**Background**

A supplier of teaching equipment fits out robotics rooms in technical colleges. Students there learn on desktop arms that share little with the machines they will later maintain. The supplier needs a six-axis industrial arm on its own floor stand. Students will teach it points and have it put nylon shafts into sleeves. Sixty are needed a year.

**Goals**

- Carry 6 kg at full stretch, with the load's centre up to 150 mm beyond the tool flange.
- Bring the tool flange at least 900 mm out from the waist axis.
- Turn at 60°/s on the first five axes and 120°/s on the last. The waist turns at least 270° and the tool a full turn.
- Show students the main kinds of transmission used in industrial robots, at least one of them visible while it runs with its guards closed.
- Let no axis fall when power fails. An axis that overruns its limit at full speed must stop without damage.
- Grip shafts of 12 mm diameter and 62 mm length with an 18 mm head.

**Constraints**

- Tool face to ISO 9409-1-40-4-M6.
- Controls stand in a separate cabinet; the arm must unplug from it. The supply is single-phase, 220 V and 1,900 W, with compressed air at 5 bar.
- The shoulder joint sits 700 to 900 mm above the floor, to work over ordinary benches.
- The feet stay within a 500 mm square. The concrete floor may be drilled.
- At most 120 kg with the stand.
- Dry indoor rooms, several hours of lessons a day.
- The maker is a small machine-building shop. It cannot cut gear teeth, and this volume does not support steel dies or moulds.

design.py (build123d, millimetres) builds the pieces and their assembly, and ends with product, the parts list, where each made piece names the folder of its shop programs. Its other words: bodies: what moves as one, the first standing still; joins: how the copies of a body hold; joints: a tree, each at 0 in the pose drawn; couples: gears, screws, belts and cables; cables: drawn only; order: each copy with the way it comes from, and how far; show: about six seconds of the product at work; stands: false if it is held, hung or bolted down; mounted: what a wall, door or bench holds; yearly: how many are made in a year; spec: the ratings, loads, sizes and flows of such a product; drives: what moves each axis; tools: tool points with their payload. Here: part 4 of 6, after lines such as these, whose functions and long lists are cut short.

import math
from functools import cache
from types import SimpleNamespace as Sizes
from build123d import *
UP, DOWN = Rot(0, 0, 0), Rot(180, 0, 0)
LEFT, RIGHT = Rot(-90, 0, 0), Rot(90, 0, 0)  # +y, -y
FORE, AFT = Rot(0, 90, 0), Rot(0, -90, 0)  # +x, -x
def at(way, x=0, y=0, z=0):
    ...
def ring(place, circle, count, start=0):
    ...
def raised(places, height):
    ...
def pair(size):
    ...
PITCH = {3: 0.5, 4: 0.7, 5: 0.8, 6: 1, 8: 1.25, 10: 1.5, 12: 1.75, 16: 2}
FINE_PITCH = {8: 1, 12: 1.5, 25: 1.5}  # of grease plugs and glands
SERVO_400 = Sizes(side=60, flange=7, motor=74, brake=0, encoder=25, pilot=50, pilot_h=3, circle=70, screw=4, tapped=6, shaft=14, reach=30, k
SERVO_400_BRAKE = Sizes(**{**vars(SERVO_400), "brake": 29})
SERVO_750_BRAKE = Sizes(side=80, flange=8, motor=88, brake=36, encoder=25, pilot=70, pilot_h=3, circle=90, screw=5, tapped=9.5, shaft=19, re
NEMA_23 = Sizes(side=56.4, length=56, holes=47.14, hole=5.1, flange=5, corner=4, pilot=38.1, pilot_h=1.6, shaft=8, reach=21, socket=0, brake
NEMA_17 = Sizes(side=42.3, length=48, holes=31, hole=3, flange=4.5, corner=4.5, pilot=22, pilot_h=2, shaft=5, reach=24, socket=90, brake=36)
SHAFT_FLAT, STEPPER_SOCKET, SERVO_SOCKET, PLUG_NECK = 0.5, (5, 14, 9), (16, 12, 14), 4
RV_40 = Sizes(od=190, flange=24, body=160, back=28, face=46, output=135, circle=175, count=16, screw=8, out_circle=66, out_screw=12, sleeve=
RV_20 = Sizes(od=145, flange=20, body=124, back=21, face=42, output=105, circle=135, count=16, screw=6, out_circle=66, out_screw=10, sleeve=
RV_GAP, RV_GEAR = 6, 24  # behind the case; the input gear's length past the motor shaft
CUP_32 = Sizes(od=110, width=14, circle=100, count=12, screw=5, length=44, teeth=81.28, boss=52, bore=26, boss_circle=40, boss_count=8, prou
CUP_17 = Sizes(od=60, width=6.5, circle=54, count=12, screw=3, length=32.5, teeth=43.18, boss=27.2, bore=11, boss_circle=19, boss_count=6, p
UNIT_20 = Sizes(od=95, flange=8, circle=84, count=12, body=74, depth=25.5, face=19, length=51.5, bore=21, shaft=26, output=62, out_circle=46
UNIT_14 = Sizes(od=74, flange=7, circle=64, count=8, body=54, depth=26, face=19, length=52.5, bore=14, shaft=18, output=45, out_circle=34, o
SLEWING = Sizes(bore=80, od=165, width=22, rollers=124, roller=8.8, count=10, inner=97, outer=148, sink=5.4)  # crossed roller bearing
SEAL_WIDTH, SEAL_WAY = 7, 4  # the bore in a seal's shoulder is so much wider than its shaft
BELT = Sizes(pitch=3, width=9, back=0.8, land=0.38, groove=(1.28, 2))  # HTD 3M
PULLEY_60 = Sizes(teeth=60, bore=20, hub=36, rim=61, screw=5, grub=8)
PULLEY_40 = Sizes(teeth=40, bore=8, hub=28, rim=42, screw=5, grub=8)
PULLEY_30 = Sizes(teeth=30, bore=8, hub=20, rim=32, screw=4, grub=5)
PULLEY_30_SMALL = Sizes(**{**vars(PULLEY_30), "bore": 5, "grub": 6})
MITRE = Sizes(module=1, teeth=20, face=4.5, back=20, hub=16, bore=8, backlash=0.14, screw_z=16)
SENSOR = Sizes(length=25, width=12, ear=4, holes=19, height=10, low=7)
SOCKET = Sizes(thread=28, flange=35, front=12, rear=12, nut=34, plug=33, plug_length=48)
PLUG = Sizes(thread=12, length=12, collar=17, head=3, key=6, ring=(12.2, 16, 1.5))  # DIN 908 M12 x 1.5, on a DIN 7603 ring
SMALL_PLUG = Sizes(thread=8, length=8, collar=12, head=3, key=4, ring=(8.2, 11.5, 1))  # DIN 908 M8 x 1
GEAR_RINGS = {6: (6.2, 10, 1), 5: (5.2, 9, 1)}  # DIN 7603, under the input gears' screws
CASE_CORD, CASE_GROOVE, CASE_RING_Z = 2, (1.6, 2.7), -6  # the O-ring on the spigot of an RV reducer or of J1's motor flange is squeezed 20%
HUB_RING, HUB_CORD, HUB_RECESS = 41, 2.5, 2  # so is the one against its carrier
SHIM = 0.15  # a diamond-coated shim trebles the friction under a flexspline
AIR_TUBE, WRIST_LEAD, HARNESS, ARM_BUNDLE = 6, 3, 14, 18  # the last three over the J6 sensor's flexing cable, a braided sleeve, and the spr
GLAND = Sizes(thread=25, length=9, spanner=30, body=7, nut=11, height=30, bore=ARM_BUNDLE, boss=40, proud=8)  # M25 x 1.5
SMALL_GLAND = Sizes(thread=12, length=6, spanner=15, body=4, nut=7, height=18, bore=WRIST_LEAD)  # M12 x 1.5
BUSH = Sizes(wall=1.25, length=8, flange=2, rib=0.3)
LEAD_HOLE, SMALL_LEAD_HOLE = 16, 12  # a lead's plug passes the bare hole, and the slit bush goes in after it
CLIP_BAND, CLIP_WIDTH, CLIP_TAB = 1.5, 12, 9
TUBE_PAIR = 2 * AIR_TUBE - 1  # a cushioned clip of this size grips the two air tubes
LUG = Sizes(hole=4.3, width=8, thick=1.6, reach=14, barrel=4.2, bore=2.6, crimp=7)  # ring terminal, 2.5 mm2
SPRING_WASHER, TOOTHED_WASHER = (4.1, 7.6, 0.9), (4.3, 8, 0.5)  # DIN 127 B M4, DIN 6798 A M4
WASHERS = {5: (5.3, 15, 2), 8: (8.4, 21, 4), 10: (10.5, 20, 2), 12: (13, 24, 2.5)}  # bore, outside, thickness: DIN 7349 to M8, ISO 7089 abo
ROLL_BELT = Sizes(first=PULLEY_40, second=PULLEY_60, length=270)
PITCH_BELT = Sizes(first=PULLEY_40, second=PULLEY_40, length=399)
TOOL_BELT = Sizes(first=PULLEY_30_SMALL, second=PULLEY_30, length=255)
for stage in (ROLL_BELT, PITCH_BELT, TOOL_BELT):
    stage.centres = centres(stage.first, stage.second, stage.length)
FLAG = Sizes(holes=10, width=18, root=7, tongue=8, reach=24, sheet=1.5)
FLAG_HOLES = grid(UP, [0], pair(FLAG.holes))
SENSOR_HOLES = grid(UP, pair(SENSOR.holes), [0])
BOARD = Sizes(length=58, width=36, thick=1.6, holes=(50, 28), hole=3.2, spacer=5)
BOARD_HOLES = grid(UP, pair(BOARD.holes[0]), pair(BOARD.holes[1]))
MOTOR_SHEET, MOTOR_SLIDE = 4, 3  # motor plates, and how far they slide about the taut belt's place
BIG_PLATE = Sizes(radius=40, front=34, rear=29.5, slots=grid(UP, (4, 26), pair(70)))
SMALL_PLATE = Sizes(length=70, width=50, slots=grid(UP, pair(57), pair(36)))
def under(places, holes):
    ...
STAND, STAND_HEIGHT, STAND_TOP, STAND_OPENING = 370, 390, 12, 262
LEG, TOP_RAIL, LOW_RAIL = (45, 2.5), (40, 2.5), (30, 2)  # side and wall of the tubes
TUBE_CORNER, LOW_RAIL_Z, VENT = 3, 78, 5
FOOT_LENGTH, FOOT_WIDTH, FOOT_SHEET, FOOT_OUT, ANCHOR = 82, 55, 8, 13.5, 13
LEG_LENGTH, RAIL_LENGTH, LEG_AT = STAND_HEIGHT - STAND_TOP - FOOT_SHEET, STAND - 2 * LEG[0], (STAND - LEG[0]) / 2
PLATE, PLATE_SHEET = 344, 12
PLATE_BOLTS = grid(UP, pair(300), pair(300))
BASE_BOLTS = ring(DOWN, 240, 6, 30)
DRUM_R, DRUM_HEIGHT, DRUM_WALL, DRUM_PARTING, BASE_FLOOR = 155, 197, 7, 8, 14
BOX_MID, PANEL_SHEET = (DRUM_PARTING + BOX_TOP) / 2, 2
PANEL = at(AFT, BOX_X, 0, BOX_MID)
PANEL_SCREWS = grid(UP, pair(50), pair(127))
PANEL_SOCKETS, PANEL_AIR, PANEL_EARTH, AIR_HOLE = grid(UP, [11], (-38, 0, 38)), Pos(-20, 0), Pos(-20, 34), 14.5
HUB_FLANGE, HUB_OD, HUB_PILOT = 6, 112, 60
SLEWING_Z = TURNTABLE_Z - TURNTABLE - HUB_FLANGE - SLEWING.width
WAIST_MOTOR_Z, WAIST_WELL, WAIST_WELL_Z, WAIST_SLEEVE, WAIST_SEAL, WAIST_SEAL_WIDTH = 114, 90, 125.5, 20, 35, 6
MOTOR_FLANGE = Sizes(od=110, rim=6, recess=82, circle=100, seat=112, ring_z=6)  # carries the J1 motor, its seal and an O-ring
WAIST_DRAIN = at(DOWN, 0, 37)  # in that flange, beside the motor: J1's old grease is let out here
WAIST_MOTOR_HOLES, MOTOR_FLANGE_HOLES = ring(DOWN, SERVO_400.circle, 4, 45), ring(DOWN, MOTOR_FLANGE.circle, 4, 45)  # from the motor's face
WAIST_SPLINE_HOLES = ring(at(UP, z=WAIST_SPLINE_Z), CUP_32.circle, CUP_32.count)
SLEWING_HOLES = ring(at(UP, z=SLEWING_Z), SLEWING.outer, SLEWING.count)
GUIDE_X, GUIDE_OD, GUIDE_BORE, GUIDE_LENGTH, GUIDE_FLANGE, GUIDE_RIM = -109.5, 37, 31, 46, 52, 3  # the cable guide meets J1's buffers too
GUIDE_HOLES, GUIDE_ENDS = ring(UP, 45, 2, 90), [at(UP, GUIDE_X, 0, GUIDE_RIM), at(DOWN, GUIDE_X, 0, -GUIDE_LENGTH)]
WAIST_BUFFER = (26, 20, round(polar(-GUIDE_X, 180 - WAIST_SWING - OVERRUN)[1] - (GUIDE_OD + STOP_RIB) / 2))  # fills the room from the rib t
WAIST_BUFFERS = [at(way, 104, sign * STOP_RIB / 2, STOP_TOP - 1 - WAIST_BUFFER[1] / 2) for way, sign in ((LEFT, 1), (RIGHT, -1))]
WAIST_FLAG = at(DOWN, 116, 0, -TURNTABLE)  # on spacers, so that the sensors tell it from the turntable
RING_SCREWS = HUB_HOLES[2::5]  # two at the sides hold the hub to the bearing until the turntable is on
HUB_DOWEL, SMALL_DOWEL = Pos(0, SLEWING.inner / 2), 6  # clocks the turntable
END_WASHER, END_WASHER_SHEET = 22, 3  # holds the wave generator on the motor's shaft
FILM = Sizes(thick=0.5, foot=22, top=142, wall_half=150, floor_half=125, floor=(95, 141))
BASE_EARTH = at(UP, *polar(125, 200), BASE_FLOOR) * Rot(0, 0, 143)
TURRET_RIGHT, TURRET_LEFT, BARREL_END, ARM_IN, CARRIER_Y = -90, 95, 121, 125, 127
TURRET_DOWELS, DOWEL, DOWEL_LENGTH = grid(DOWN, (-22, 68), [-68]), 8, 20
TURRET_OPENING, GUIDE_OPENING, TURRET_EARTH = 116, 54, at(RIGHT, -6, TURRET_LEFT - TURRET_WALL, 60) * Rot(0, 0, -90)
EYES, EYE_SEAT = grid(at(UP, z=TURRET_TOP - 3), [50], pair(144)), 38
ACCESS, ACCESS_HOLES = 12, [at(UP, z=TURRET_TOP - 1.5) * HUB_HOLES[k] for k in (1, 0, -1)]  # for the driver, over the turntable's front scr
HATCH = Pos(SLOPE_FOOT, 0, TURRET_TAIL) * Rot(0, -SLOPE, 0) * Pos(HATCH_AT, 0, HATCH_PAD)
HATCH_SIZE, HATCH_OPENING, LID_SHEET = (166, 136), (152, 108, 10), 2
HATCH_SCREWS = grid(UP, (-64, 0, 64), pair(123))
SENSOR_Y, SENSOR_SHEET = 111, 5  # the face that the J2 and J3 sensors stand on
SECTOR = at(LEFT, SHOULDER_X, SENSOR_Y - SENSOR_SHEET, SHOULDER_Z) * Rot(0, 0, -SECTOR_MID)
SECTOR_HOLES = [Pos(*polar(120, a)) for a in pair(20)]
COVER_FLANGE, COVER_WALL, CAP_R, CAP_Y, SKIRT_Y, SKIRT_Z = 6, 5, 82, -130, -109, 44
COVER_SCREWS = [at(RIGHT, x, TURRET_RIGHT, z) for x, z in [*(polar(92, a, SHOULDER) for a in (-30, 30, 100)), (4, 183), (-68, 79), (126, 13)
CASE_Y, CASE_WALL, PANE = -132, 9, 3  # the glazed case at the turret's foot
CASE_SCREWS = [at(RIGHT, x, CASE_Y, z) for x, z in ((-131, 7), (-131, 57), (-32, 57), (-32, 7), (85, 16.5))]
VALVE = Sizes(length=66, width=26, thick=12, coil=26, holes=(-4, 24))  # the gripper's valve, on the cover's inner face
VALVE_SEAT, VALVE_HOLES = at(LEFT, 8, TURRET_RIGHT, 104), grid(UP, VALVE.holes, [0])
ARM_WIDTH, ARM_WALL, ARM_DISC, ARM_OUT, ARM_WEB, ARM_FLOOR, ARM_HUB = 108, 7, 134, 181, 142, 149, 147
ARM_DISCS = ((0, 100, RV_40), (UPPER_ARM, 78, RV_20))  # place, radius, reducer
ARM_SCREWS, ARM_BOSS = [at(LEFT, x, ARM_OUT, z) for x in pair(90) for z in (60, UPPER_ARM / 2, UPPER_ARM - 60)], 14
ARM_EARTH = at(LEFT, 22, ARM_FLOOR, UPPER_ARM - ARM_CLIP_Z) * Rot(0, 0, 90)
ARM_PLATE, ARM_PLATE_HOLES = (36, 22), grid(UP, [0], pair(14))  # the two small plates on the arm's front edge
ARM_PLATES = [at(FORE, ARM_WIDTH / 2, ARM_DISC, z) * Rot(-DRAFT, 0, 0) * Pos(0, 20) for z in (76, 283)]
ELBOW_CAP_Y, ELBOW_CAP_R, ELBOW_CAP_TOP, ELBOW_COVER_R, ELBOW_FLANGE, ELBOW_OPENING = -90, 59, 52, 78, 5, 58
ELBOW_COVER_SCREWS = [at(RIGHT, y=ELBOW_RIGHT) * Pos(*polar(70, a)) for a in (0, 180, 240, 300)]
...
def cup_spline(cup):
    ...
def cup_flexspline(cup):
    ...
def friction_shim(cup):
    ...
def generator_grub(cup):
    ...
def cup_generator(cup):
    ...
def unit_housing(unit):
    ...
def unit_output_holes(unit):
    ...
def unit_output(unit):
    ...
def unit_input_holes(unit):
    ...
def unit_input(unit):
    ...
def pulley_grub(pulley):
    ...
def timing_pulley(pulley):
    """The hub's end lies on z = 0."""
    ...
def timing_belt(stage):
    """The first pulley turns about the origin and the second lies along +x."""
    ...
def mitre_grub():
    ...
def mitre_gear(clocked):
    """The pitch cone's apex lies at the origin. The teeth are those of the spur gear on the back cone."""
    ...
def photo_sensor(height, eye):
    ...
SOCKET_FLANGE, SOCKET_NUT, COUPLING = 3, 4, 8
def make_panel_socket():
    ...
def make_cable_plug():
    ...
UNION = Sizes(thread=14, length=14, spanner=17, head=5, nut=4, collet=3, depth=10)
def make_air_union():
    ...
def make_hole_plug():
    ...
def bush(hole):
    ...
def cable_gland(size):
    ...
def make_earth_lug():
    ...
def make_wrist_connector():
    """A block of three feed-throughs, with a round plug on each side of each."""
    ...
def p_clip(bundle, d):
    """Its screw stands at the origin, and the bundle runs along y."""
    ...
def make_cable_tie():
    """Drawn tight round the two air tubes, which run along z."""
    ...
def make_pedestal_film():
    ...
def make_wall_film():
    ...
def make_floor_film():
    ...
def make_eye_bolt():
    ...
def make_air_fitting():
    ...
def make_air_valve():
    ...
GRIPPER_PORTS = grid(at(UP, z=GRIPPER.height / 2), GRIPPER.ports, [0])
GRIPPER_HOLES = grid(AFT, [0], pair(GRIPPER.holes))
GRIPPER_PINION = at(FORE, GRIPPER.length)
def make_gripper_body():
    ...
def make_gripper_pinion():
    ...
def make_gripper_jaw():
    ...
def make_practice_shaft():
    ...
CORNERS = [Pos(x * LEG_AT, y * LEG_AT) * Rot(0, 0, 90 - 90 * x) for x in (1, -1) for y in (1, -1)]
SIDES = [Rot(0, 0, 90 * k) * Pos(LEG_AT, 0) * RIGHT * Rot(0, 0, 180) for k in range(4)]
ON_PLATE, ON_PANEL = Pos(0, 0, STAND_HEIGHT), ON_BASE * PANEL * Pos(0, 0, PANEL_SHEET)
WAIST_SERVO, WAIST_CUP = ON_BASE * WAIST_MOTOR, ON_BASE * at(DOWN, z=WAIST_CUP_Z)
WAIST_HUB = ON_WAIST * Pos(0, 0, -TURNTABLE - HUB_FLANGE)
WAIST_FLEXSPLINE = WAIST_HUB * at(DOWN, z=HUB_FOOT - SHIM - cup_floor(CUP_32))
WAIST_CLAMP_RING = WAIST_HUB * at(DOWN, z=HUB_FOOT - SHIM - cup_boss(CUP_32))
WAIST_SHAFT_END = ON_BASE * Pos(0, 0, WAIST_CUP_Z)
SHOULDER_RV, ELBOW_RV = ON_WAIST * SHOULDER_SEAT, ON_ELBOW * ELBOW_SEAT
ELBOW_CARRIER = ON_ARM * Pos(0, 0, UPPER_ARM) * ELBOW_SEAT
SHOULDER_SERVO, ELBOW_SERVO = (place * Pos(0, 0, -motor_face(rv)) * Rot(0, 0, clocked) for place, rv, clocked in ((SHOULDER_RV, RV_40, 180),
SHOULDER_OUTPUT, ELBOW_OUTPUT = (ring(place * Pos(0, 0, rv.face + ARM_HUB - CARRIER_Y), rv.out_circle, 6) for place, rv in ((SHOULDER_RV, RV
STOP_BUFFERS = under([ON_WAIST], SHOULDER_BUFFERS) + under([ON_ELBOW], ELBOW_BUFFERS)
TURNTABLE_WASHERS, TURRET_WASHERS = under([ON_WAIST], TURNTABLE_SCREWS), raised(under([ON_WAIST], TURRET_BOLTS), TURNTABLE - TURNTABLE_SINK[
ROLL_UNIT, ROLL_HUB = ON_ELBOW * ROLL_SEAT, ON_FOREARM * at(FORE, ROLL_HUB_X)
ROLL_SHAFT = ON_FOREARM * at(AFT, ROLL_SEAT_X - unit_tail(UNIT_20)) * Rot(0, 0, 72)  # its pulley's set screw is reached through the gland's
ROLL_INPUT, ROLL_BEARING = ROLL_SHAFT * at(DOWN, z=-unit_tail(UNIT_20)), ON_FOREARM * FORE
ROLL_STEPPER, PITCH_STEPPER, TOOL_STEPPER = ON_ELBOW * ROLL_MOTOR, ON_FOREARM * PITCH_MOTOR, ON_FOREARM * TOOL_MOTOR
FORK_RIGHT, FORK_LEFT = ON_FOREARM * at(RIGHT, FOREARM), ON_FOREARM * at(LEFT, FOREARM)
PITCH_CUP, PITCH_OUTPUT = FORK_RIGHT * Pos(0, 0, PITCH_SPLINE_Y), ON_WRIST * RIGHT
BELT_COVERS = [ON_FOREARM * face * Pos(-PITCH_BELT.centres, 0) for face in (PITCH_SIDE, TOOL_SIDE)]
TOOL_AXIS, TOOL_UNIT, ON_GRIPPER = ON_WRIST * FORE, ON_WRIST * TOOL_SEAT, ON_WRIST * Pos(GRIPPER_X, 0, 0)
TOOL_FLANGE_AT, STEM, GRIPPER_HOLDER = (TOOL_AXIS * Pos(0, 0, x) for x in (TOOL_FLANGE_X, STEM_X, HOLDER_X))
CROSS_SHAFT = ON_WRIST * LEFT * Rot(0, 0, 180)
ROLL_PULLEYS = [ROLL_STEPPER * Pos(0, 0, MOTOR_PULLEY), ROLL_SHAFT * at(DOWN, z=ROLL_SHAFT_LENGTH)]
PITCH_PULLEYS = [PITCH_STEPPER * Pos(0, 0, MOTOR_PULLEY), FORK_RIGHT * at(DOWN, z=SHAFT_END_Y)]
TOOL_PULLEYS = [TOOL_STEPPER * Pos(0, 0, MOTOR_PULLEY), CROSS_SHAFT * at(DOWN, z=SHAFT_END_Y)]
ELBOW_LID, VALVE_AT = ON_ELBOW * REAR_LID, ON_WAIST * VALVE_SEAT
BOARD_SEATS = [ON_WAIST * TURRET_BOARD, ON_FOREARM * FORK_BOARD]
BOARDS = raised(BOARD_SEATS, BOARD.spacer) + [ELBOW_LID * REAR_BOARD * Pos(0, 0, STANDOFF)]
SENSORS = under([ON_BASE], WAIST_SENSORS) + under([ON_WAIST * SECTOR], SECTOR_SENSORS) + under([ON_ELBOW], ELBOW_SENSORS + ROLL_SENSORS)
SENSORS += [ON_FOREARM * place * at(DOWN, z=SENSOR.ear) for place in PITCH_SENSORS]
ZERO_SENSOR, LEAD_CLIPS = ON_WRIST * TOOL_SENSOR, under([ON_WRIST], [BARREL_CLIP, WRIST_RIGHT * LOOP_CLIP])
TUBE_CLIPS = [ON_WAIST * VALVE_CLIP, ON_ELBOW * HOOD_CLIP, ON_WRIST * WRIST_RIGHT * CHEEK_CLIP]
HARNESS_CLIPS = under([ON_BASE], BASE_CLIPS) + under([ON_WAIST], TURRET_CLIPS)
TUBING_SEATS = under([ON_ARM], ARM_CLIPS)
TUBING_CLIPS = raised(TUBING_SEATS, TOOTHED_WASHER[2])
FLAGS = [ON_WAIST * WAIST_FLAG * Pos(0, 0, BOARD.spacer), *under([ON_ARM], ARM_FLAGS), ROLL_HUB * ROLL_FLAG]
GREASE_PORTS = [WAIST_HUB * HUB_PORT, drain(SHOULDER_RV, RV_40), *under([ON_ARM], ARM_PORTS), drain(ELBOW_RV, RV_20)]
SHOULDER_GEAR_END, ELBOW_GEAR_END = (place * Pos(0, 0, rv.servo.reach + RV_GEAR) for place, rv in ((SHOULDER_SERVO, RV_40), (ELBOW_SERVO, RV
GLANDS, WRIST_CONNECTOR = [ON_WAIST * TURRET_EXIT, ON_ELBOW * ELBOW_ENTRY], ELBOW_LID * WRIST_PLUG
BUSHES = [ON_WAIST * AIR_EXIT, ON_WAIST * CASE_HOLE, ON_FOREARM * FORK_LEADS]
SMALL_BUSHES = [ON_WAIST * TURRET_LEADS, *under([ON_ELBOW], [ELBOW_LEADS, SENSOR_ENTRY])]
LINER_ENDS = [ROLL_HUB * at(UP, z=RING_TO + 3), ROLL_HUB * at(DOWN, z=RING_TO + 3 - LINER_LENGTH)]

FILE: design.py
# The earth points, with the number of lugs on each. Their seats are masked for painting, and a toothed washer bites into the bare metal.
EARTHS = [(ON_BASE * PANEL * PANEL_EARTH * DOWN * Rot(0, 0, 90), 2), (ON_BASE * BASE_EARTH, 2), (ON_WAIST * TURRET_EARTH, 2), (ON_ARM * ARM_EARTH, 1), (ON_ELBOW * ELBOW_EARTH, 1)]
LUGS = [place * Pos(0, 0, TOOTHED_WASHER[2] + k * LUG.thick) * Rot(0, 0, -60 * k) for place, count in EARTHS for k in range(count)]
LUG_TOPS = [place * Pos(0, 0, TOOTHED_WASHER[2] + count * LUG.thick) for place, count in EARTHS]


def route(body, frame, *points):
    return [(body, (frame * Pos(*spot)).position) for spot in points]


def in_clip(body, place, bundle):
    return route(body, place, *[(CLIP_TAB + bundle / 2, y, CLIP_BAND + bundle / 2) for y in pair(CLIP_WIDTH)])


def heading(way_points, k):
    """Along the circle through a point and its neighbours."""
    before, here, after = (way_points[min(max(i, 0), len(way_points) - 1)][1] for i in (k - 1, k, k + 1))
    return sum((step / step.length**2 for step in (here - before, after - here) if step.length), Vector()).normalized()


def sections(bundle):
    """A place across a bundle at each of its points, without twist."""
    across, frames = Vector(1, 0, 0.1), []
    for k, (body, spot) in enumerate(bundle):
        along = heading(bundle, k)
        across = (across - along * across.dot(along)).normalized()
        frames.append((body, Plane(spot, across, along).location))
    return frames


# Three clips grip the air tubes: over the valve, on the hood and on the wrist. Each span has its own slack for its joints' whole ranges, with bends of 30 or more:
# 720 from the turret's top over J2 and J3, 580 over J4 and J5, and 280 and 300 over J6
AIR_WAY = (in_clip("turret", TUBE_CLIPS[0], TUBE_PAIR)[::-1] + route("turret", ON_WAIST, (28, -81, 183), (52, -76, 202), (76, -72, 221)) + route("turret", BUSHES[0], (0, 0, -18), (0, 0, -8), (0, 0, BUSH.flange))
           + route("turret", ON_WAIST, (110, -88, 331)) + route("upper arm", ON_ARM, (31, -128, 195), (86, -172, 208))
           + route("elbow", ON_ELBOW, (169, -210, -40), (176, -228, 32), (151, -214, 92), (108, -177, 136), (72, -127, 171), (72, -68, 210)) + in_clip("elbow", TUBE_CLIPS[1], TUBE_PAIR)
           + route("elbow", ON_FOREARM, (194, -51, 109), (233, -91, 122)) + route("forearm", ON_FOREARM, (261, -139, 137), (291, -186, 151), (337, -220, 162), (393, -225, 158), (439, -194, 133))
           + route("wrist", ON_WRIST, (70, -152, 82), (68, -99, 58)) + in_clip("wrist", TUBE_CLIPS[2], TUBE_PAIR) + route("wrist", ON_WRIST, (108, -8, 59), (92, 26, 72), (86, 56, 87), (108, 70, 100)))
TIES = [sections(AIR_WAY)[k] for k in (12, 15, 25, 31, 32)]  # that hold the two together


def fixing(link, kind, d, length, frames, places=(UP,), grip=0):
    return Sizes(link=link, size=(kind, d, length), places=raised(under(frames, places), grip))


def grub(link, d, length, place, hub, shaft):
    """A set screw that stands on a shaft's flat."""
    return fixing(link, GRUB, d, length, [place], grip=shaft / 2 - SHAFT_FLAT + length - hub / 2)


def pulley_screw(link, place, pulley):
    return grub(link, pulley.screw, pulley.grub, place * pulley_grub(pulley), pulley.hub, pulley.bore)


def behind(places, depth):
    """The same holes from the far side of a flange that lies below them."""
    return [place * at(DOWN, z=-depth) for place in places]


# What each set of screws holds, the body that it is on, its size, and where its heads bear.
FIXINGS = {
    "base plate": fixing("base", HEXAGON, 12, 30, [ON_BASE], PLATE_BOLTS, WASHERS[12][2]),
    "base": fixing("base", CAP, 8, 25, [ON_BASE], BASE_BOLTS, PLATE_SHEET),
    "panel": fixing("base", BUTTON, 4, 10, [ON_PANEL], PANEL_SCREWS),
    "panel earth": fixing("base", CAP, 4, 12, [ON_PANEL * PANEL_EARTH]),
    "base earth": fixing("base", CAP, 4, 12, LUG_TOPS[1:2], grip=SPRING_WASHER[2]),
    "base clips": fixing("base", CAP, 5, 12, HARNESS_CLIPS[:2], grip=CLIP_BAND),
    "waist servo": fixing("base", CAP, 4, 12, [WAIST_SERVO], WAIST_MOTOR_HOLES, SERVO_400.flange),
    "motor flange": fixing("base", CAP, 5, 16, [WAIST_SERVO], MOTOR_FLANGE_HOLES, MOTOR_FLANGE.rim),
    "waist generator": fixing("waist rotor", CAP, 5, 12, [WAIST_SHAFT_END], grip=END_WASHER_SHEET),
    "waist spline": fixing("base", CAP, 5, 25, [ON_BASE], WAIST_SPLINE_HOLES, CUP_32.width),
    "waist bearing": fixing("base", CAP, 5, 25, [ON_BASE], SLEWING_HOLES, SLEWING.width - SLEWING.sink),
    "waist sensors": fixing("base", CAP, 3, 10, SENSORS[:2], SENSOR_HOLES, SENSOR.ear),
    "waist flexspline": fixing("turret", CAP, 5, 20, [WAIST_CLAMP_RING], ring(UP, CUP_32.boss_circle, CUP_32.boss_count), WAIST_CLAMP),
    "waist hub": fixing("turret", CAP, 5, 20, [WAIST_HUB], RING_SCREWS, HUB_FLANGE),
    "turntable": fixing("turret", CAP, 5, 35, TURNTABLE_WASHERS, grip=WASHERS[5][2]),  # 10 kN each, 65 MPa under its washer
    "cable guide": fixing("turret", CAP, 4, 10, [ON_WAIST * Pos(GUIDE_X, 0)], GUIDE_HOLES, GUIDE_RIM),
    "waist flag": fixing("turret", CAP, 3, 12, FLAGS[:1], FLAG_HOLES, FLAG.sheet),
    "turret": fixing("turret", CAP, 8, 25, TURRET_WASHERS, grip=WASHERS[8][2]),  # 16 kN each, 57 MPa
    "turret earth": fixing("turret", CAP, 4, 12, LUG_TOPS[2:3], grip=SPRING_WASHER[2]),
    "turret clips": fixing("turret", CAP, 5, 12, HARNESS_CLIPS[2:], grip=CLIP_BAND),
    "shoulder reducer": fixing("turret", CAP, 8, 40, [SHOULDER_RV], ring(UP, RV_40.circle, RV_40.count), RV_40.flange),
    "shoulder gear": fixing("shoulder rotor", CAP, 6, 35, [SHOULDER_GEAR_END], grip=GEAR_RINGS[6][2]),
    "shoulder servo": fixing("turret", CAP, 5, 16, [SHOULDER_SERVO], behind(servo_screws(SERVO_750_BRAKE), SERVO_750_BRAKE.flange)),
    "sensor plate": fixing("turret", CAP, 5, 12, [ON_WAIST * SECTOR], SECTOR_HOLES, SENSOR_SHEET),
    "shoulder sensors": fixing("turret", CAP, 3, 8, SENSORS[2:4], SENSOR_HOLES, SENSOR.ear),
    "hatch": fixing("turret", BUTTON, 4, 8, [ON_WAIST * HATCH], HATCH_SCREWS, LID_SHEET),
    "turret cover": fixing("turret", BUTTON, 4, 12, [ON_WAIST], COVER_SCREWS, COVER_FLANGE),
    "valve": fixing("turret", CAP, 3, 16, [VALVE_AT], VALVE_HOLES, VALVE.thick),
    "valve clip": fixing("turret", BUTTON, 4, 6, TUBE_CLIPS[:1], grip=CLIP_BAND),
    "turret board": fixing("turret", CAP, 3, 12, BOARDS[:1], BOARD_HOLES, BOARD.thick),
    "pane": fixing("turret", BUTTON, 3, 8, [ON_WAIST], CASE_SCREWS, PANE),
    "shoulder output": fixing("upper arm", CAP, 12, 40, SHOULDER_OUTPUT, grip=WASHERS[12][2]),  # 45 kN each, which passes 1300 N m by friction
    "elbow output": fixing("upper arm", CAP, 10, 35, ELBOW_OUTPUT, grip=WASHERS[10][2]),  # 30 kN each, 890 N m

    "arm plates": fixing("upper arm", BUTTON, 3, 6, under([ON_ARM], ARM_PLATES), ARM_PLATE_HOLES, LID_SHEET),
    "arm flags": fixing("upper arm", BUTTON, 3, 6, FLAGS[1:4], FLAG_HOLES, FLAG.sheet),
    "arm clips": fixing("upper arm", BUTTON, 4, 10, TUBING_CLIPS, grip=CLIP_BAND),
    "arm earth": fixing("upper arm", CAP, 4, 10, LUG_TOPS[3:4], grip=SPRING_WASHER[2]),
    "arm cover": fixing("upper arm", BUTTON, 4, 10, [ON_ARM], ARM_SCREWS, LID_SHEET),
    "elbow reducer": fixing("elbow", CAP, 6, 30, [ELBOW_RV], ring(UP, RV_20.circle, RV_20.count), RV_20.flange),
    "hood clip": fixing("elbow", BUTTON, 4, 8, TUBE_CLIPS[1:2], grip=CLIP_BAND),
    "elbow earth": fixing("elbow", CAP, 4, 10, LUG_TOPS[4:], grip=SPRING_WASHER[2]),
    "elbow gear": fixing("elbow rotor", CAP, 5, 35, [ELBOW_GEAR_END], grip=GEAR_RINGS[5][2]),
    "elbow servo": fixing("elbow", CAP, 4, 12, [ELBOW_SERVO], behind(servo_screws(SERVO_400), SERVO_400.flange)),
    "elbow sensors": fixing("elbow", CAP, 3, 10, SENSORS[4:6], SENSOR_HOLES, SENSOR.ear),
    "roll sensors": fixing("elbow", CAP, 3, 10, SENSORS[6:8], SENSOR_HOLES, SENSOR.ear),
    "elbow cover": fixing("elbow", BUTTON, 4, 10, [ON_ELBOW], ELBOW_COVER_SCREWS, ELBOW_FLANGE),
    "elbow lid": fixing("elbow", BUTTON, 4, 8, [ELBOW_LID], REAR_LID_SCREWS, LID_SHEET),
    "standoffs": fixing("elbow", BUTTON, 3, 5, [ELBOW_LID * REAR_BOARD], behind(BOARD_HOLES, LID_SHEET)),
    "wrist connector": fixing("elbow", BUTTON, 3, 6, [WRIST_CONNECTOR], behind(WRIST_PLUG_HOLES, LID_SHEET)),
    "elbow board": fixing("elbow", BUTTON, 3, 5, BOARDS[2:], BOARD_HOLES, BOARD.thick),
    "roll reducer": fixing("elbow", CAP, 3, 16, [ROLL_UNIT], ring(UP, UNIT_20.circle, UNIT_20.count), UNIT_20.flange),
    "roll stepper": fixing("elbow", CAP, 4, 10, [ROLL_STEPPER], behind(stepper_holes(NEMA_23), NEMA_23.flange)),
    "roll plate": fixing("elbow", BUTTON, 4, 10, [ROLL_STEPPER], BIG_PLATE.slots, MOTOR_SHEET),
    "roll motor pulley": pulley_screw("roll rotor", ROLL_PULLEYS[0], PULLEY_40),
    "roll pulley": pulley_screw("roll input", ROLL_PULLEYS[1], PULLEY_60),
    "roll shaft": fixing("roll input", CAP, 3, 10, [ROLL_INPUT], unit_input_holes(UNIT_20), ROLL_SHAFT_FLANGE),
    "roll hub": fixing("forearm", CAP, 4, 16, [ROLL_UNIT], unit_output_holes(UNIT_20), ROLL_HUB_GRIP),
    "roll flag": fixing("forearm", BUTTON, 3, 6, FLAGS[4:5], FLAG_HOLES, FLAG.sheet),
    "forearm": fixing("forearm", CAP, 6, 20, [ON_FOREARM], ring(at(FORE, FLANGE_FRONT), FLANGE_CIRCLE, 6, 30)),
    "pitch stepper": fixing("forearm", CAP, 4, 10, [PITCH_STEPPER], behind(stepper_holes(NEMA_23), NEMA_23.flange)),
    "pitch plate": fixing("forearm", BUTTON, 4, 10, [PITCH_STEPPER], BIG_PLATE.slots, MOTOR_SHEET),
    "tool stepper": fixing("forearm", BUTTON, 3, 8, [TOOL_STEPPER], stepper_holes(NEMA_17), MOTOR_SHEET),
    "tool plate": fixing("forearm", BUTTON, 4, 10, [TOOL_STEPPER], SMALL_PLATE.slots, MOTOR_SHEET),
    "pitch spline": fixing("forearm", CAP, 3, 12, [PITCH_CUP], ring(UP, CUP_17.circle, CUP_17.count), CUP_17.width),
    "pitch cap": fixing("forearm", CAP, 3, 16, [FORK_RIGHT], TRUNNION_HOLES, CAP_Z + CAP_FLANGE),
    "pivot": fixing("forearm", CAP, 3, 12, [FORK_LEFT], PIVOT_HOLES, FORK_OUT + PIVOT_GRIP),
    "forearm board": fixing("forearm", CAP, 3, 12, BOARDS[1:2], BOARD_HOLES, BOARD.thick),
    "pitch sensors": fixing("forearm", CAP, 3, 10, under([ON_FOREARM], PITCH_SENSORS), SENSOR_HOLES, SENSOR.ear),
    "motor lid": fixing("forearm", BUTTON, 3, 8, [ON_FOREARM * TOP_LID], TOP_LID_SCREWS, LID_SHEET),
    "right belt cover": fixing("forearm", CAP, 3, 45, BELT_COVERS[:1], BELT_COVER_SCREWS, BELT_COVER),
    "left belt cover": fixing("forearm", CAP, 3, 45, BELT_COVERS[1:], BELT_COVER_SCREWS, BELT_COVER),
    "pitch motor pulley": pulley_screw("pitch rotor", PITCH_PULLEYS[0], PULLEY_40),
    "pitch pulley": pulley_screw("pitch input", PITCH_PULLEYS[1], PULLEY_40),
    "pitch generator": grub("pitch input", 3, 5, PITCH_CUP * generator_grub(CUP_17), CUP_17.hub, CUP_17.shaft),
    "tool motor pulley": pulley_screw("tool rotor", TOOL_PULLEYS[0], PULLEY_30_SMALL),
    "tool pulley": pulley_screw("cross shaft", TOOL_PULLEYS[1], PULLEY_30),
    "cross gear": grub("cross shaft", 4, 4, CROSS_SHAFT * mitre_grub(), MITRE.hub, MITRE.bore),
    "pitch flexspline": fixing("wrist", CAP, 3, 14, [PITCH_OUTPUT], ring(UP, CUP_17.boss_circle, CUP_17.boss_count), CLAMP_Z + PITCH_CLAMP),
    "right cheek": fixing("wrist", CAP, 4, 16, [ON_WRIST * WRIST_RIGHT], CHEEK_SCREWS, CHEEK_OUT - CHEEK_IN - CHEEK_SINK),
    "left cheek": fixing("wrist", CAP, 4, 16, [ON_WRIST * WRIST_LEFT], CHEEK_SCREWS, CHEEK_OUT - CHEEK_IN - CHEEK_SINK),
    "tool reducer": fixing("wrist", CAP, 3, 12, [TOOL_UNIT], ring(UP, UNIT_14.circle, UNIT_14.count), UNIT_14.flange),
    "tool sensor": fixing("wrist", CAP, 3, 8, [ZERO_SENSOR], SENSOR_HOLES, SENSOR.ear),
    "cheek clip": fixing("wrist", BUTTON, 4, 8, TUBE_CLIPS[2:], grip=CLIP_BAND),
    "barrel clip": fixing("wrist", BUTTON, 3, 8, LEAD_CLIPS[:1], grip=CLIP_BAND),
    "loop clip": fixing("wrist", BUTTON, 3, 8, LEAD_CLIPS[1:], grip=CLIP_BAND),
    "tool gear": grub("tool input", 4, 4, TOOL_AXIS * mitre_grub(), MITRE.hub, MITRE.bore),
    "tool shaft": fixing("tool input", CAP, 3, 10, [TOOL_UNIT], unit_input_holes(UNIT_14), TOOL_SHAFT_FLANGE),
    "tool flange": fixing("tool", CAP, 3, 10, [TOOL_UNIT], unit_output_holes(UNIT_14), TOOL_GRIP),
    "tool vane": fixing("tool", BUTTON, 3, 5, [TOOL_FLANGE_AT * TOOL_VANE], VANE_HOLES, FLAG.sheet),
    "stem": fixing("tool", CAP, 6, 12, [STEM], ISO_HOLES, STEM_DISC),
    "holder": fixing("tool", CAP, 6, 30, [GRIPPER_HOLDER * HOLDER_CROSS]),
    "gripper": fixing("tool", CAP, 5, 16, [ON_GRIPPER], GRIPPER_HOLES, HOLDER_GRIP),
    "left finger": fixing("left jaw", CAP, 4, 16, [ON_WRIST], FINGER_SCREWS),
    "right finger": fixing("right jaw", CAP, 4, 16, [ON_WRIST * DOWN], FINGER_SCREWS),
}
SCREW_NAMES = {CAP: "Cap screw", BUTTON: "Button screw", HEXAGON: "Hexagon bolt", GRUB: "Set screw"}


def screw_name(kind, d, length):
    return f"{SCREW_NAMES[kind]} M{d}x{length}"


def screws(*size):
    return [place * screw(*size) for group in FIXINGS.values() if group.size == size for place in group.places]


def copies(name, *numbers):
    return [f"{name}-{k}" for k in numbers or [1]]


def series(name, count, first=1):
    return copies(name, *range(first, first + count))


def one_of(*names):
    return [f"{name}-1" for name in names]


counted = {}
for group in FIXINGS.values():
    group.copies = series(screw_name(*group.size), len(group.places), counted.get(group.size, 0) + 1)
    counted[group.size] = counted.get(group.size, 0) + len(group.places)

if __name__ == "__main__":
    foot, leg, top_rail, low_rail, flag, board = make_foot(), make_leg(), make_top_rail(), make_low_rail(), make_flag(), make_junction_board()
    socket, plug, hole_plug, eye_bolt, air_fitting = make_panel_socket(), make_cable_plug(), make_hole_plug(), make_eye_bolt(), make_air_fitting()
    sensor, side_sensor = photo_sensor(SENSOR.height, at(UP, z=SENSOR.height)), photo_sensor(SENSOR.low, at(LEFT, 0, SENSOR.width / 2, VANE.eye))
    socket_nut, turret_dowel, standoff = sleeve(SOCKET.thread, SOCKET.nut, SOCKET_NUT), dowel(DOWEL, DOWEL_LENGTH), nut(3, 5.5, STANDOFF)
    grease_plug, gland, lug = screw_plug(PLUG), cable_gland(GLAND), make_earth_lug()
    small_key, pulley_40 = parallel_key(SERVO_400), timing_pulley(PULLEY_40)
    motor_plate, belt_cover, belt_window, spacer, jaw, finger = make_motor_plate(), make_belt_cover(), make_belt_window(), make_pulley_spacer(), make_gripper_jaw(), make_finger()
    stop_buffer, arm_plate, tube_clip, small_dowel = make_stop_buffer(), make_arm_plate(), p_clip(TUBE_PAIR, 4), dowel(SMALL_DOWEL, 2 * SMALL_DOWEL)
    small_bearings = [FORK_RIGHT * Pos(0, 0, PITCH_BEARING_Y), FORK_LEFT * Pos(0, 0, PIVOT_END), FORK_LEFT * Pos(0, 0, PITCH_BEARING_Y)]
    assembly = Compound(children=[
        Pos(0, 0, STAND_HEIGHT - STAND_TOP) * make_stand_top(),  # Stand top-1
        *[place * Pos(0, 0, FOOT_SHEET + LEG_LENGTH / 2) * Rot(0, 0, 180) * leg for place in CORNERS],  # Leg
        *[Pos(0, 0, STAND_HEIGHT - STAND_TOP - TOP_RAIL[0] / 2) * place * top_rail for place in SIDES],  # Top rail
        *[Pos(0, 0, LOW_RAIL_Z) * place * low_rail for place in SIDES],  # Low rail
        *[place * foot for place in CORNERS],  # Foot
        ON_PLATE * make_base_plate(),  # Base plate-1
        *[ON_BASE * place * sleeve(*WASHERS[12]) for place in PLATE_BOLTS],  # Washer M12
        ON_BASE * make_base(),  # Base-1
        *[ON_BASE * place * buffer_pad(WAIST_BUFFER) for place in WAIST_BUFFERS],  # Waist buffer
        ON_BASE * PANEL * make_connector_panel(),  # Connector panel-1
        ON_PANEL * PANEL_SOCKETS[0] * socket,  # Power socket-1
        ON_PANEL * PANEL_SOCKETS[1] * socket,  # Encoder socket-1
        ON_PANEL * PANEL_SOCKETS[2] * socket,  # Signal socket-1
        *[ON_PANEL * place * at(DOWN, z=-PANEL_SHEET) * socket_nut for place in PANEL_SOCKETS],  # Socket nut
        ON_PANEL * PANEL_SOCKETS[0] * plug,  # Power plug-1
        ON_PANEL * PANEL_SOCKETS[1] * plug,  # Encoder plug-1
        ON_PANEL * PANEL_SOCKETS[2] * plug,  # Signal plug-1
        ON_PANEL * PANEL_AIR * make_air_union(),  # Air union-1
        ON_PANEL * PANEL_AIR * at(DOWN, z=-PANEL_SHEET) * nut(UNION.thread, UNION.spanner, UNION.nut),  # Union nut-1
        LUG_TOPS[0] * Pos(0, 0, SPRING_WASHER[2]) * nut(4, 7, 3.2),  # Earth nut-1
        *[place * p_clip(HARNESS, 5) for place in HARNESS_CLIPS],  # Harness clip
        ON_BASE * make_pedestal_film(),  # Pedestal film-1
        ON_BASE * make_wall_film(),  # Wall film-1
        *[ON_BASE * Rot(0, 0, angle) * Pos(0, 0, BASE_FLOOR) * make_floor_film() for angle in pair(FILM.floor_half)],  # Floor film
        WAIST_SERVO * servo_case(SERVO_400),  # Waist servo-1
        WAIST_SERVO * servo_encoder(SERVO_400),  # Waist encoder-1
        WAIST_SERVO * servo_rotor(SERVO_400),  # Waist rotor-1
        *[place * key_place(SERVO_400) * small_key for place in (WAIST_SERVO, ELBOW_SERVO)],  # Key 5x5
        WAIST_SERVO * Pos(0, 0, SERVO_400.pilot_h) * make_seal_sleeve(),  # Seal sleeve-1
        WAIST_SERVO * make_motor_flange(),  # Motor flange-1
        WAIST_SERVO * Pos(0, 0, MOTOR_FLANGE.ring_z) * o_ring(WAIST_WELL, CASE_CORD),  # Waist O-ring-1
        WAIST_SERVO * WAIST_DRAIN * sleeve(*SMALL_PLUG.ring),  # Drain ring-1
        WAIST_SERVO * WAIST_DRAIN * Pos(0, 0, SMALL_PLUG.ring[2]) * screw_plug(SMALL_PLUG),  # Drain plug-1
        ON_BASE * Pos(0, 0, WAIST_WELL_Z - WAIST_SEAL_WIDTH) * shaft_seal(WAIST_SLEEVE, WAIST_SEAL, WAIST_SEAL_WIDTH),  # Waist seal-1
        WAIST_CUP * Rot(0, 0, 180) * cup_generator(CUP_32),  # Waist wave generator-1
        WAIST_SHAFT_END * make_end_washer(),  # End washer-1
        WAIST_CUP * cup_spline(CUP_32),  # Waist circular spline-1
        WAIST_FLEXSPLINE * cup_flexspline(CUP_32),  # Waist flexspline-1
        WAIST_HUB * at(DOWN, z=HUB_FOOT) * friction_shim(CUP_32),  # Waist shim-1
        WAIST_CLAMP_RING * make_waist_clamp_ring(),  # Waist clamp ring-1
        ON_BASE * Pos(0, 0, SLEWING_Z) * make_slewing_outer_ring(),  # Waist bearing outer ring-1
        WAIST_HUB * Pos(0, 0, -SLEWING.width) * make_slewing_inner_ring(),  # Waist bearing inner ring-1
        WAIST_HUB * make_waist_hub(),  # Waist hub-1
        WAIST_HUB * HUB_DOWEL * small_dowel,  # Hub dowel-1
        ON_WAIST * make_turntable(),  # Turntable-1
        *[place * sleeve(*WASHERS[5]) for place in TURNTABLE_WASHERS],  # Turntable washer
        *[place * sleeve(*WASHERS[8]) for place in TURRET_WASHERS],  # Turret washer
        ON_WAIST * Pos(GUIDE_X, 0) * make_cable_guide(),  # Cable guide-1
        *[ON_WAIST * place * bush(GUIDE_BORE) for place in GUIDE_ENDS],  # Guide bush
        *[ON_WAIST * place * Pos(0, 0, -DOWEL_LENGTH / 2) * turret_dowel for place in TURRET_DOWELS],  # Turret dowel
        ON_WAIST * make_turret(),  # Turret-1
        ON_WAIST * HATCH * make_turret_hatch(),  # Turret hatch-1
        ON_WAIST * make_turret_cover(),  # Turret cover-1
        ON_WAIST * at(RIGHT, y=CASE_Y) * make_turret_pane(),  # Turret pane-1
        VALVE_AT * make_air_valve(),  # Air valve-1
        *[ON_WAIST * place * eye_bolt for place in EYES],  # Eye bolt
        *[ON_WAIST * place * hole_plug for place in ACCESS_HOLES],  # Hole plug
        ON_WAIST * SECTOR * make_sensor_plate(),  # Sensor plate-1
        SHOULDER_SERVO * servo_case(SERVO_750_BRAKE),  # Shoulder servo-1
        SHOULDER_SERVO * servo_brake(SERVO_750_BRAKE),  # Shoulder brake-1
        SHOULDER_SERVO * servo_encoder(SERVO_750_BRAKE),  # Shoulder encoder-1
        SHOULDER_SERVO * servo_rotor(SERVO_750_BRAKE),  # Shoulder rotor-1
        SHOULDER_SERVO * key_place(SERVO_750_BRAKE) * parallel_key(SERVO_750_BRAKE),  # Key 6x6-1
        SHOULDER_SERVO * rv_gear(RV_40),  # Shoulder input gear-1
        SHOULDER_GEAR_END * sleeve(*GEAR_RINGS[6]),  # Shoulder gear ring-1
        SHOULDER_RV * Pos(0, 0, -RV_40.back - RV_GAP - SEAL_WIDTH) * shaft_seal(RV_40.sleeve, RV_40.seal),  # Shoulder seal-1
        SHOULDER_RV * rv_case(RV_40),  # Shoulder reducer case-1
        SHOULDER_RV * Pos(0, 0, CASE_RING_Z) * o_ring(RV_40.body, CASE_CORD),  # Shoulder O-ring-1
        SHOULDER_RV * rv_carrier(RV_40),  # Shoulder reducer carrier-1
        *[place * stop_buffer for place in STOP_BUFFERS],  # Stop buffer
        ON_ARM * make_upper_arm(),  # Upper arm-1
        *[place * sleeve(*WASHERS[12]) for place in SHOULDER_OUTPUT],  # Shoulder washer
        *[place * sleeve(*WASHERS[10]) for place in ELBOW_OUTPUT],  # Elbow washer
        *[ON_ARM * place * arm_plate for place in ARM_PLATES],  # Arm plate
        *[ON_ARM * at(LEFT, 0, CARRIER_Y + HUB_RECESS / 2, z) * o_ring(HUB_RING, HUB_CORD) for z, _, _ in ARM_DISCS],  # Hub O-ring
        ON_ARM * at(LEFT, y=ARM_OUT) * make_arm_cover(),  # Arm cover-1
        *[place * p_clip(ARM_BUNDLE, 4) for place in TUBING_CLIPS],  # Arm clip
        ELBOW_CARRIER * rv_carrier(RV_20),  # Elbow reducer carrier-1
        ELBOW_RV * rv_case(RV_20),  # Elbow reducer case-1
        ELBOW_RV * Pos(0, 0, CASE_RING_Z) * o_ring(RV_20.body, CASE_CORD),  # Elbow O-ring-1
        ELBOW_RV * Pos(0, 0, -RV_20.back - RV_GAP - SEAL_WIDTH) * shaft_seal(RV_20.sleeve, RV_20.seal),  # Elbow seal-1
        ELBOW_SERVO * servo_case(SERVO_400_BRAKE),  # Elbow servo-1
        ELBOW_SERVO * servo_brake(SERVO_400_BRAKE),  # Elbow brake-1
        ELBOW_SERVO * servo_encoder(SERVO_400_BRAKE),  # Elbow encoder-1
        ELBOW_SERVO * servo_rotor(SERVO_400_BRAKE),  # Elbow rotor-1
        ELBOW_SERVO * rv_gear(RV_20),  # Elbow input gear-1
        ELBOW_GEAR_END * sleeve(*GEAR_RINGS[5]),  # Elbow gear ring-1
        ON_ELBOW * make_elbow_housing(),  # Elbow housing-1
        ON_ELBOW * make_elbow_cover(),  # Elbow cover-1
        ELBOW_LID * make_elbow_lid(),  # Elbow lid-1
        WRIST_CONNECTOR * make_wrist_connector(),  # Wrist connector-1
        *[ELBOW_LID * REAR_BOARD * place * standoff for place in BOARD_HOLES],  # Standoff
        ROLL_STEPPER * stepper_case(NEMA_23),  # Roll stepper-1
        ROLL_STEPPER * stepper_brake(NEMA_23),  # Roll brake-1
        ROLL_STEPPER * stepper_rotor(NEMA_23),  # Roll rotor-1
        *[place * motor_plate for place in (ROLL_STEPPER, PITCH_STEPPER)],  # Motor plate
        *[place * pulley_40 for place in ROLL_PULLEYS[:1] + PITCH_PULLEYS],  # Pulley 40
        ROLL_PULLEYS[1] * timing_pulley(PULLEY_60),  # Pulley 60-1
        ROLL_STEPPER * Pos(0, 0, BELT_PLANE) * timing_belt(ROLL_BELT),  # Roll belt-1

        ROLL_SHAFT * make_roll_shaft(),  # Roll shaft-1
        ROLL_BEARING * inner_ring("6804"),  # Roll bearing inner ring-1
        ROLL_BEARING * outer_ring("6804"),  # Roll bearing outer ring-1
        ROLL_UNIT * unit_housing(UNIT_20),  # Roll reducer housing-1
        ROLL_INPUT * unit_input(UNIT_20),  # Roll reducer input-1
        ROLL_UNIT * unit_output(UNIT_20),  # Roll reducer output-1
        ROLL_HUB * make_roll_hub(),  # Roll hub-1
        ROLL_HUB * ROLL_PIN * Pos(0, 0, -ROLL_STOP.length) * dowel(ROLL_STOP.pin, ROLL_STOP.length),  # Roll stop pin-1
        ROLL_HUB * ROLL_PIN * at(DOWN, z=RING_FROM - RING_TO) * sleeve(ROLL_STOP.pin + 0.05, ROLL_STOP.buffer, ROLL_STOP.buffer_length),  # Roll buffer-1
        ROLL_HUB * Pos(0, 0, RING_TO + 3 - LINER_LENGTH) * make_cable_liner(),  # Cable liner-1
        *[place * bush(LINER - 2 * LINER_WALL) for place in LINER_ENDS],  # Liner bush
        ON_FOREARM * make_forearm(),  # Forearm-1
        *[ON_FOREARM * place * buffer_pad(PITCH_BUFFER) for place in PITCH_BUFFERS],  # Pitch buffer
        ON_FOREARM * TOP_LID * make_motor_lid(),  # Motor lid-1
        *[place * belt_cover for place in BELT_COVERS],  # Belt cover
        *[place * Pos(0, 0, BELT_COVER - BELT_COVER_WALL) * belt_window for place in BELT_COVERS],  # Belt window
        PITCH_STEPPER * stepper_case(NEMA_23),  # Pitch stepper-1
        PITCH_STEPPER * stepper_brake(NEMA_23),  # Pitch brake-1
        PITCH_STEPPER * stepper_rotor(NEMA_23),  # Pitch rotor-1
        PITCH_STEPPER * Pos(0, 0, BELT_PLANE) * timing_belt(PITCH_BELT),  # Pitch belt-1
        FORK_RIGHT * make_pitch_trunnion(),  # Pitch trunnion-1
        FORK_RIGHT * make_pitch_cap(),  # Pitch cap-1
        FORK_RIGHT * make_pitch_shaft(),  # Pitch shaft-1
        PITCH_CUP * cup_spline(CUP_17),  # Pitch circular spline-1
        PITCH_CUP * cup_generator(CUP_17),  # Pitch wave generator-1
        PITCH_OUTPUT * Pos(0, 0, PITCH_SPLINE_Y) * cup_flexspline(CUP_17),  # Pitch flexspline-1
        PITCH_OUTPUT * Pos(0, 0, PITCH_FLOOR_Y) * friction_shim(CUP_17),  # Pitch shim-1
        PITCH_OUTPUT * make_pitch_clamp_ring(),  # Pitch clamp ring-1
        FORK_RIGHT * Pos(0, 0, TIP_BEARING_Z) * inner_ring("684"),  # Tip bearing inner ring-1
        FORK_RIGHT * Pos(0, 0, TIP_BEARING_Z) * outer_ring("684"),  # Tip bearing outer ring-1
        FORK_RIGHT * Pos(0, 0, BEARING_Y) * inner_ring("6810"),  # Pitch bearing inner ring-1
        FORK_RIGHT * Pos(0, 0, BEARING_Y) * outer_ring("6810"),  # Pitch bearing outer ring-1
        FORK_LEFT * Pos(0, 0, BEARING_Y) * inner_ring("6805"),  # Pivot bearing inner ring-1
        FORK_LEFT * Pos(0, 0, BEARING_Y) * outer_ring("6805"),  # Pivot bearing outer ring-1
        *[place * inner_ring("688") for place in small_bearings],  # Shaft bearing inner ring
        *[place * outer_ring("688") for place in small_bearings],  # Shaft bearing outer ring
        *[place * Pos(0, 0, PITCH_BEARING_Y + SMALL_BEARING[2]) * spacer for place in (FORK_RIGHT, FORK_LEFT)],  # Pulley spacer
        TOOL_STEPPER * stepper_case(NEMA_17),  # Tool stepper-1
        TOOL_STEPPER * stepper_brake(NEMA_17),  # Tool brake-1
        TOOL_STEPPER * stepper_rotor(NEMA_17),  # Tool rotor-1
        TOOL_STEPPER * make_small_motor_plate(),  # Small motor plate-1
        TOOL_PULLEYS[0] * timing_pulley(PULLEY_30_SMALL),  # Motor pulley 30-1
        TOOL_PULLEYS[1] * timing_pulley(PULLEY_30),  # Pulley 30-1
        TOOL_STEPPER * Pos(0, 0, BELT_PLANE) * timing_belt(TOOL_BELT),  # Tool belt-1
        FORK_LEFT * make_pivot_trunnion(),  # Pivot trunnion-1
        FORK_LEFT * Pos(0, 0, FORK_OUT) * make_pivot_shim(),  # Pivot shim-1
        CROSS_SHAFT * make_cross_shaft(),  # Cross shaft-1
        CROSS_SHAFT * mitre_gear(0),  # Driving mitre gear-1
        TOOL_AXIS * mitre_gear(180 / MITRE.teeth),  # Driven mitre gear-1
        ON_WRIST * make_wrist_housing(),  # Wrist housing-1
        ON_WRIST * WRIST_RIGHT * make_right_cheek(),  # Right cheek-1
        ON_WRIST * WRIST_LEFT * make_left_cheek(),  # Left cheek-1
        TOOL_AXIS * make_tool_shaft(),  # Tool shaft-1
        TOOL_AXIS * Pos(0, 0, WRIST_BEARING_X) * inner_ring("6000"),  # Tool bearing inner ring-1
        TOOL_AXIS * Pos(0, 0, WRIST_BEARING_X) * outer_ring("6000"),  # Tool bearing outer ring-1
        TOOL_UNIT * unit_housing(UNIT_14),  # Tool reducer housing-1
        TOOL_UNIT * unit_input(UNIT_14),  # Tool reducer input-1
        TOOL_UNIT * unit_output(UNIT_14),  # Tool reducer output-1
        TOOL_FLANGE_AT * make_tool_flange(),  # Tool flange-1
        TOOL_FLANGE_AT * TOOL_VANE * make_tool_vane(),  # Tool vane-1
        STEM * ISO_DOWEL[0] * Pos(0, 0, -STEM_DISC) * small_dowel,  # Flange dowel-1
        STEM * make_tool_stem(),  # Tool stem-1
        GRIPPER_HOLDER * make_gripper_holder(),  # Gripper holder-1
        ON_GRIPPER * make_gripper_body(),  # Gripper body-1
        ON_GRIPPER * GRIPPER_PINION * make_gripper_pinion(),  # Gripper pinion-1
        *[ON_GRIPPER * way * Pos(0, JAW_RESERVE) * jaw for way in (UP, DOWN)],  # Gripper jaw
        *[ON_WRIST * way * finger for way in (UP, DOWN)],  # Finger
        *[ON_GRIPPER * place * air_fitting for place in GRIPPER_PORTS],  # Air fitting
        ON_WRIST * Pos(GRIP_X, 0, FINGER_TIP / 2) * make_practice_shaft(),  # Practice shaft-1
        *[place * sensor for place in SENSORS],  # Limit sensor
        ZERO_SENSOR * side_sensor,  # Wrist sensor-1
        *[place * tube_clip for place in TUBE_CLIPS],  # Tube clip
        *[place * p_clip(WRIST_LEAD, 3) for place in LEAD_CLIPS],  # Lead clip
        *[place * make_cable_tie() for _, place in TIES],  # Cable tie
        *[place * flag for place in FLAGS],  # Sensor flag
        *[place * board for place in BOARDS],  # Junction board
        *[place * sleeve(BOARD.hole, 6, BOARD.spacer) for place in under(BOARD_SEATS, BOARD_HOLES)],  # Board spacer
        *[place * sleeve(BOARD.hole, 6, BOARD.spacer) for place in under([ON_WAIST * WAIST_FLAG], FLAG_HOLES)],  # Flag spacer
        *[place * sleeve(*PLUG.ring) for place in GREASE_PORTS],  # Plug ring
        *[place * grease_plug for place in raised(GREASE_PORTS, PLUG.ring[2])],  # Grease plug
        *[place * gland for place in GLANDS],  # Gland
        ON_FOREARM * FORK_ENTRY * cable_gland(SMALL_GLAND),  # Small gland-1
        *[place * bush(LEAD_HOLE) for place in BUSHES],  # Bush
        *[place * bush(SMALL_LEAD_HOLE) for place in SMALL_BUSHES],  # Small bush
        *[place * sleeve(*TOOTHED_WASHER) for place in [*(place for place, _ in EARTHS), *TUBING_SEATS]],  # Toothed washer
        *[place * lug for place in LUGS],  # Earth lug
        *[place * sleeve(*SPRING_WASHER) for place in LUG_TOPS],  # Spring washer
        *screws(CAP, 3, 8),  # Cap screw M3x8
        *screws(CAP, 3, 10),  # Cap screw M3x10
        *screws(CAP, 3, 12),  # Cap screw M3x12
        *screws(CAP, 3, 14),  # Cap screw M3x14
        *screws(CAP, 3, 16),  # Cap screw M3x16
        *screws(CAP, 3, 45),  # Cap screw M3x45
        *screws(CAP, 4, 10),  # Cap screw M4x10
        *screws(CAP, 4, 12),  # Cap screw M4x12
        *screws(CAP, 4, 16),  # Cap screw M4x16
        *screws(CAP, 5, 12),  # Cap screw M5x12
        *screws(CAP, 5, 16),  # Cap screw M5x16
        *screws(CAP, 5, 20),  # Cap screw M5x20
        *screws(CAP, 5, 25),  # Cap screw M5x25
        *screws(CAP, 5, 35),  # Cap screw M5x35
        *screws(CAP, 6, 12),  # Cap screw M6x12
        *screws(CAP, 6, 20),  # Cap screw M6x20
        *screws(CAP, 6, 30),  # Cap screw M6x30
        *screws(CAP, 6, 35),  # Cap screw M6x35
        *screws(CAP, 8, 25),  # Cap screw M8x25
        *screws(CAP, 8, 40),  # Cap screw M8x40
        *screws(CAP, 10, 35),  # Cap screw M10x35
        *screws(CAP, 12, 40),  # Cap screw M12x40
        *screws(BUTTON, 3, 5),  # Button screw M3x5
        *screws(BUTTON, 3, 6),  # Button screw M3x6
        *screws(BUTTON, 3, 8),  # Button screw M3x8
        *screws(BUTTON, 4, 6),  # Button screw M4x6
        *screws(BUTTON, 4, 8),  # Button screw M4x8
        *screws(BUTTON, 4, 10),  # Button screw M4x10
        *screws(BUTTON, 4, 12),  # Button screw M4x12
        *screws(HEXAGON, 12, 30),  # Hexagon bolt M12x30
        *screws(GRUB, 3, 5),  # Set screw M3x5
        *screws(GRUB, 4, 4),  # Set screw M4x4
        *screws(GRUB, 4, 5),  # Set screw M4x5
        *screws(GRUB, 4, 6),  # Set screw M4x6
        *screws(GRUB, 5, 8),  # Set screw M5x8
    ])


# ---- The product
def point(frame, x=0, y=0, z=0):
    return [round(v, 3) for v in (frame * Pos(x, y, z)).position]


def way(frame, x=0, y=0, z=1):
    return [round(v, 5) for v in (frame * Pos(x, y, z)).position - frame.position]


def thread(place, d, depth, male=False, pitch=None):
    return {"male": male, "d": d, "pitch": pitch or PITCH[d], "from": point(place), "to": point(place, z=-depth)}


def threads(places, d, depth):
    return [thread(place, d, depth) for place in places]


def made(name, material, finish, **more):
    return {name: {"folder": name.lower().replace(" ", "_"), "material": material, "finish": finish, **more}}


def bought(name, sold_as, material, finish, grams, tapped=None, **more):
    return {name: {"bought": sold_as, "material": material, "finish": finish, "grams": grams, **({"threads": tapped} if tapped else {}), **more}}


def standard(sold_as, *names):
    return {name: {"bought": sold_as} for name in names}


def bearing(name, number):
    return standard(f"BEARING {number}", f"{name} bearing inner ring", f"{name} bearing outer ring")


def servo_parts(joint, servo, sold_as, case, rotor, encoder, brake=0):
    return {**bought(f"{joint} servo", sold_as, "laminated steel", "black paint", case),
            **bought(f"{joint} rotor", sold_as, "steel C45", "bright steel", rotor, [thread(at(UP, z=servo.reach), servo.end, END_THREAD)]),
            **bought(f"{joint} encoder", sold_as, "PA6-GF30", "black plastic", encoder),
            **(bought(f"{joint} brake", sold_as, "steel", "black paint", brake) if brake else {})}


def stepper_parts(joint, motor, sold_as, case, rotor, brake=0):
    tapped = threads(stepper_holes(motor), 3, motor.flange) if motor.hole == 3 else None
    return {**bought(f"{joint} stepper", sold_as, "laminated steel", "black paint", case, tapped), **bought(f"{joint} rotor", sold_as, "steel", "ground steel", rotor),
            **(bought(f"{joint} brake", sold_as, "steel", "black paint", brake) if brake else {})}


def rv_parts(joint, rv, sold_as, case, carrier, gear):
    return {**bought(f"{joint} reducer case", sold_as, "alloy steel", "blackened steel", case),
            **bought(f"{joint} reducer carrier", sold_as, "alloy steel", "grey steel", carrier, threads(ring(at(UP, z=rv.face), rv.out_circle, 6), rv.out_screw, RV_THREAD)),
            **bought(f"{joint} input gear", sold_as, "alloy steel", "bright steel", gear)}


def cup_parts(joint, cup, sold_as, spline, flexspline, generator):
    tapped = None if cup.key else [thread(generator_grub(cup), 3, (cup.hub - cup.shaft) / 2)]
    return {**bought(f"{joint} circular spline", sold_as, "cast iron", "grey steel", spline), **bought(f"{joint} flexspline", sold_as, "alloy steel", "bright steel", flexspline),
            **bought(f"{joint} wave generator", sold_as, "bearing steel", "bright steel", generator, tapped)}


def unit_parts(joint, unit, sold_as, housing, output, shaft):
    return {**bought(f"{joint} reducer housing", sold_as, "alloy steel", "blackened steel", housing),
            **bought(f"{joint} reducer output", sold_as, "bearing steel", "bright steel", output, threads(unit_output_holes(unit), unit.out_screw, 1.5 * unit.out_screw)),
            **bought(f"{joint} reducer input", sold_as, "alloy steel", "bright steel", shaft, threads(unit_input_holes(unit), 3, UNIT_INPUT_THREAD))}


def pulley_part(name, pulley, grams):
    return bought(name, f"timing pulley HTD 3M, {pulley.teeth} teeth, 9 mm belt, bore {pulley.bore}", "aluminium 6061", "aluminium", grams, [thread(pulley_grub(pulley), pulley.screw, (pulley.hub - pulley.bore) / 2)])


def belt_part(name, stage):
    sold_as = f"timing belt round-tooth 3 mm, 9 wide, endless, {stage.length} long, {stage.length // BELT.pitch} teeth"
    return bought(name, sold_as, "rubber", "black rubber", round(0.02 * stage.length, 1), flexible=True)


def seal_part(name, bore, outside, width=SEAL_WIDTH):
    return bought(name, f"rotary shaft seal {bore} x {outside} x {width}, type A, nbr", "rubber", "black rubber", 10)


def pad_part(name, size):
    return bought(name, "polyurethane buffer strip, 90 Shore A, cut to {:g} x {:g} x {:g}".format(*size), "rubber", "black rubber", round(0.0012 * math.prod(size), 1))


def plug_part(name, size, grams):
    pitch = FINE_PITCH[size.thread]
    shank = thread(at(UP, z=-1.5 * pitch), size.thread, size.length - 1.5 * pitch, True, pitch)
    return bought(name, f"screw plug DIN908 M{size.thread}x{pitch}, steel, hexagon socket {size.key}", "steel", "zinc steel", grams, [shank])


def hard_washer(name, d, grams):
    return bought(name, "hardened washer for M{}, 300 HV, {} x {} x {}".format(d, *WASHERS[d]), "hardened steel", "blackened steel", grams)


def connector_parts(name, pins, amps):
    """Each of the three has its own insert, so that no plug fits another's socket."""
    rating, nose = f"{pins} pins, 250 V, {amps} A", at(UP, z=SOCKET.front)
    return {**bought(f"{name} socket", f"circular connector M28, panel socket, {rating}", "zinc", "nickel", 55, [thread(UP, SOCKET.thread, SOCKET.rear, True, 1), thread(nose, SOCKET.thread, SOCKET.front - SOCKET_FLANGE, True, 1)]),
            **bought(f"{name} plug", f"circular connector M28, keyed cable plug, {rating}", "zinc", "nickel", 95, [thread(nose, SOCKET.thread, COUPLING, pitch=1)])}


def bush_part(name, hole, grams):
    return bought(name, f"slit, ribbed rubber cable bush for a {hole} mm hole, bore {hole - 2 * BUSH.wall:g}", "rubber", "black rubber", grams)


def gland_part(name, size, kind, material, finish, grams):
    pitch = FINE_PITCH[size.thread]
    return bought(name, f"split gland M{size.thread} x {pitch}, {kind}", material, finish, grams, [thread(UP, size.thread, size.length, True, pitch)])


def film_part(name, grams):
    return bought(name, f"self-adhesive nylon slide film, {FILM.thick} thick, cut to size", "PA6", "white plastic", grams, flexible=True)


def copper_ring(name, d, size, grams):
    return bought(name, f"flat sealing ring DIN 7603 {d} x {size[1]} x {size[2]}, copper, for M{d}", "copper", "copper", grams)


def shim_part(name, cup, grams):
    return bought(name, f"diamond-coated friction shim {cup.bore} x {cup.boss} x {SHIM}, {cup.boss_count} holes", "steel", "grey steel", grams)


CREAM, BLACK, BRIGHT = "#ebe7d8 paint", "#161616 paint", "aluminium"
# The foundry delivers its castings in the T6 temper.
CAST, ALLOY, SHEET, MILD, STEEL, SPRING, STAINLESS = "aluminium A356", "aluminium 6061-T6", "aluminium 5052-H32", "mild steel S235", "steel C45", "spring steel", "stainless steel 304"
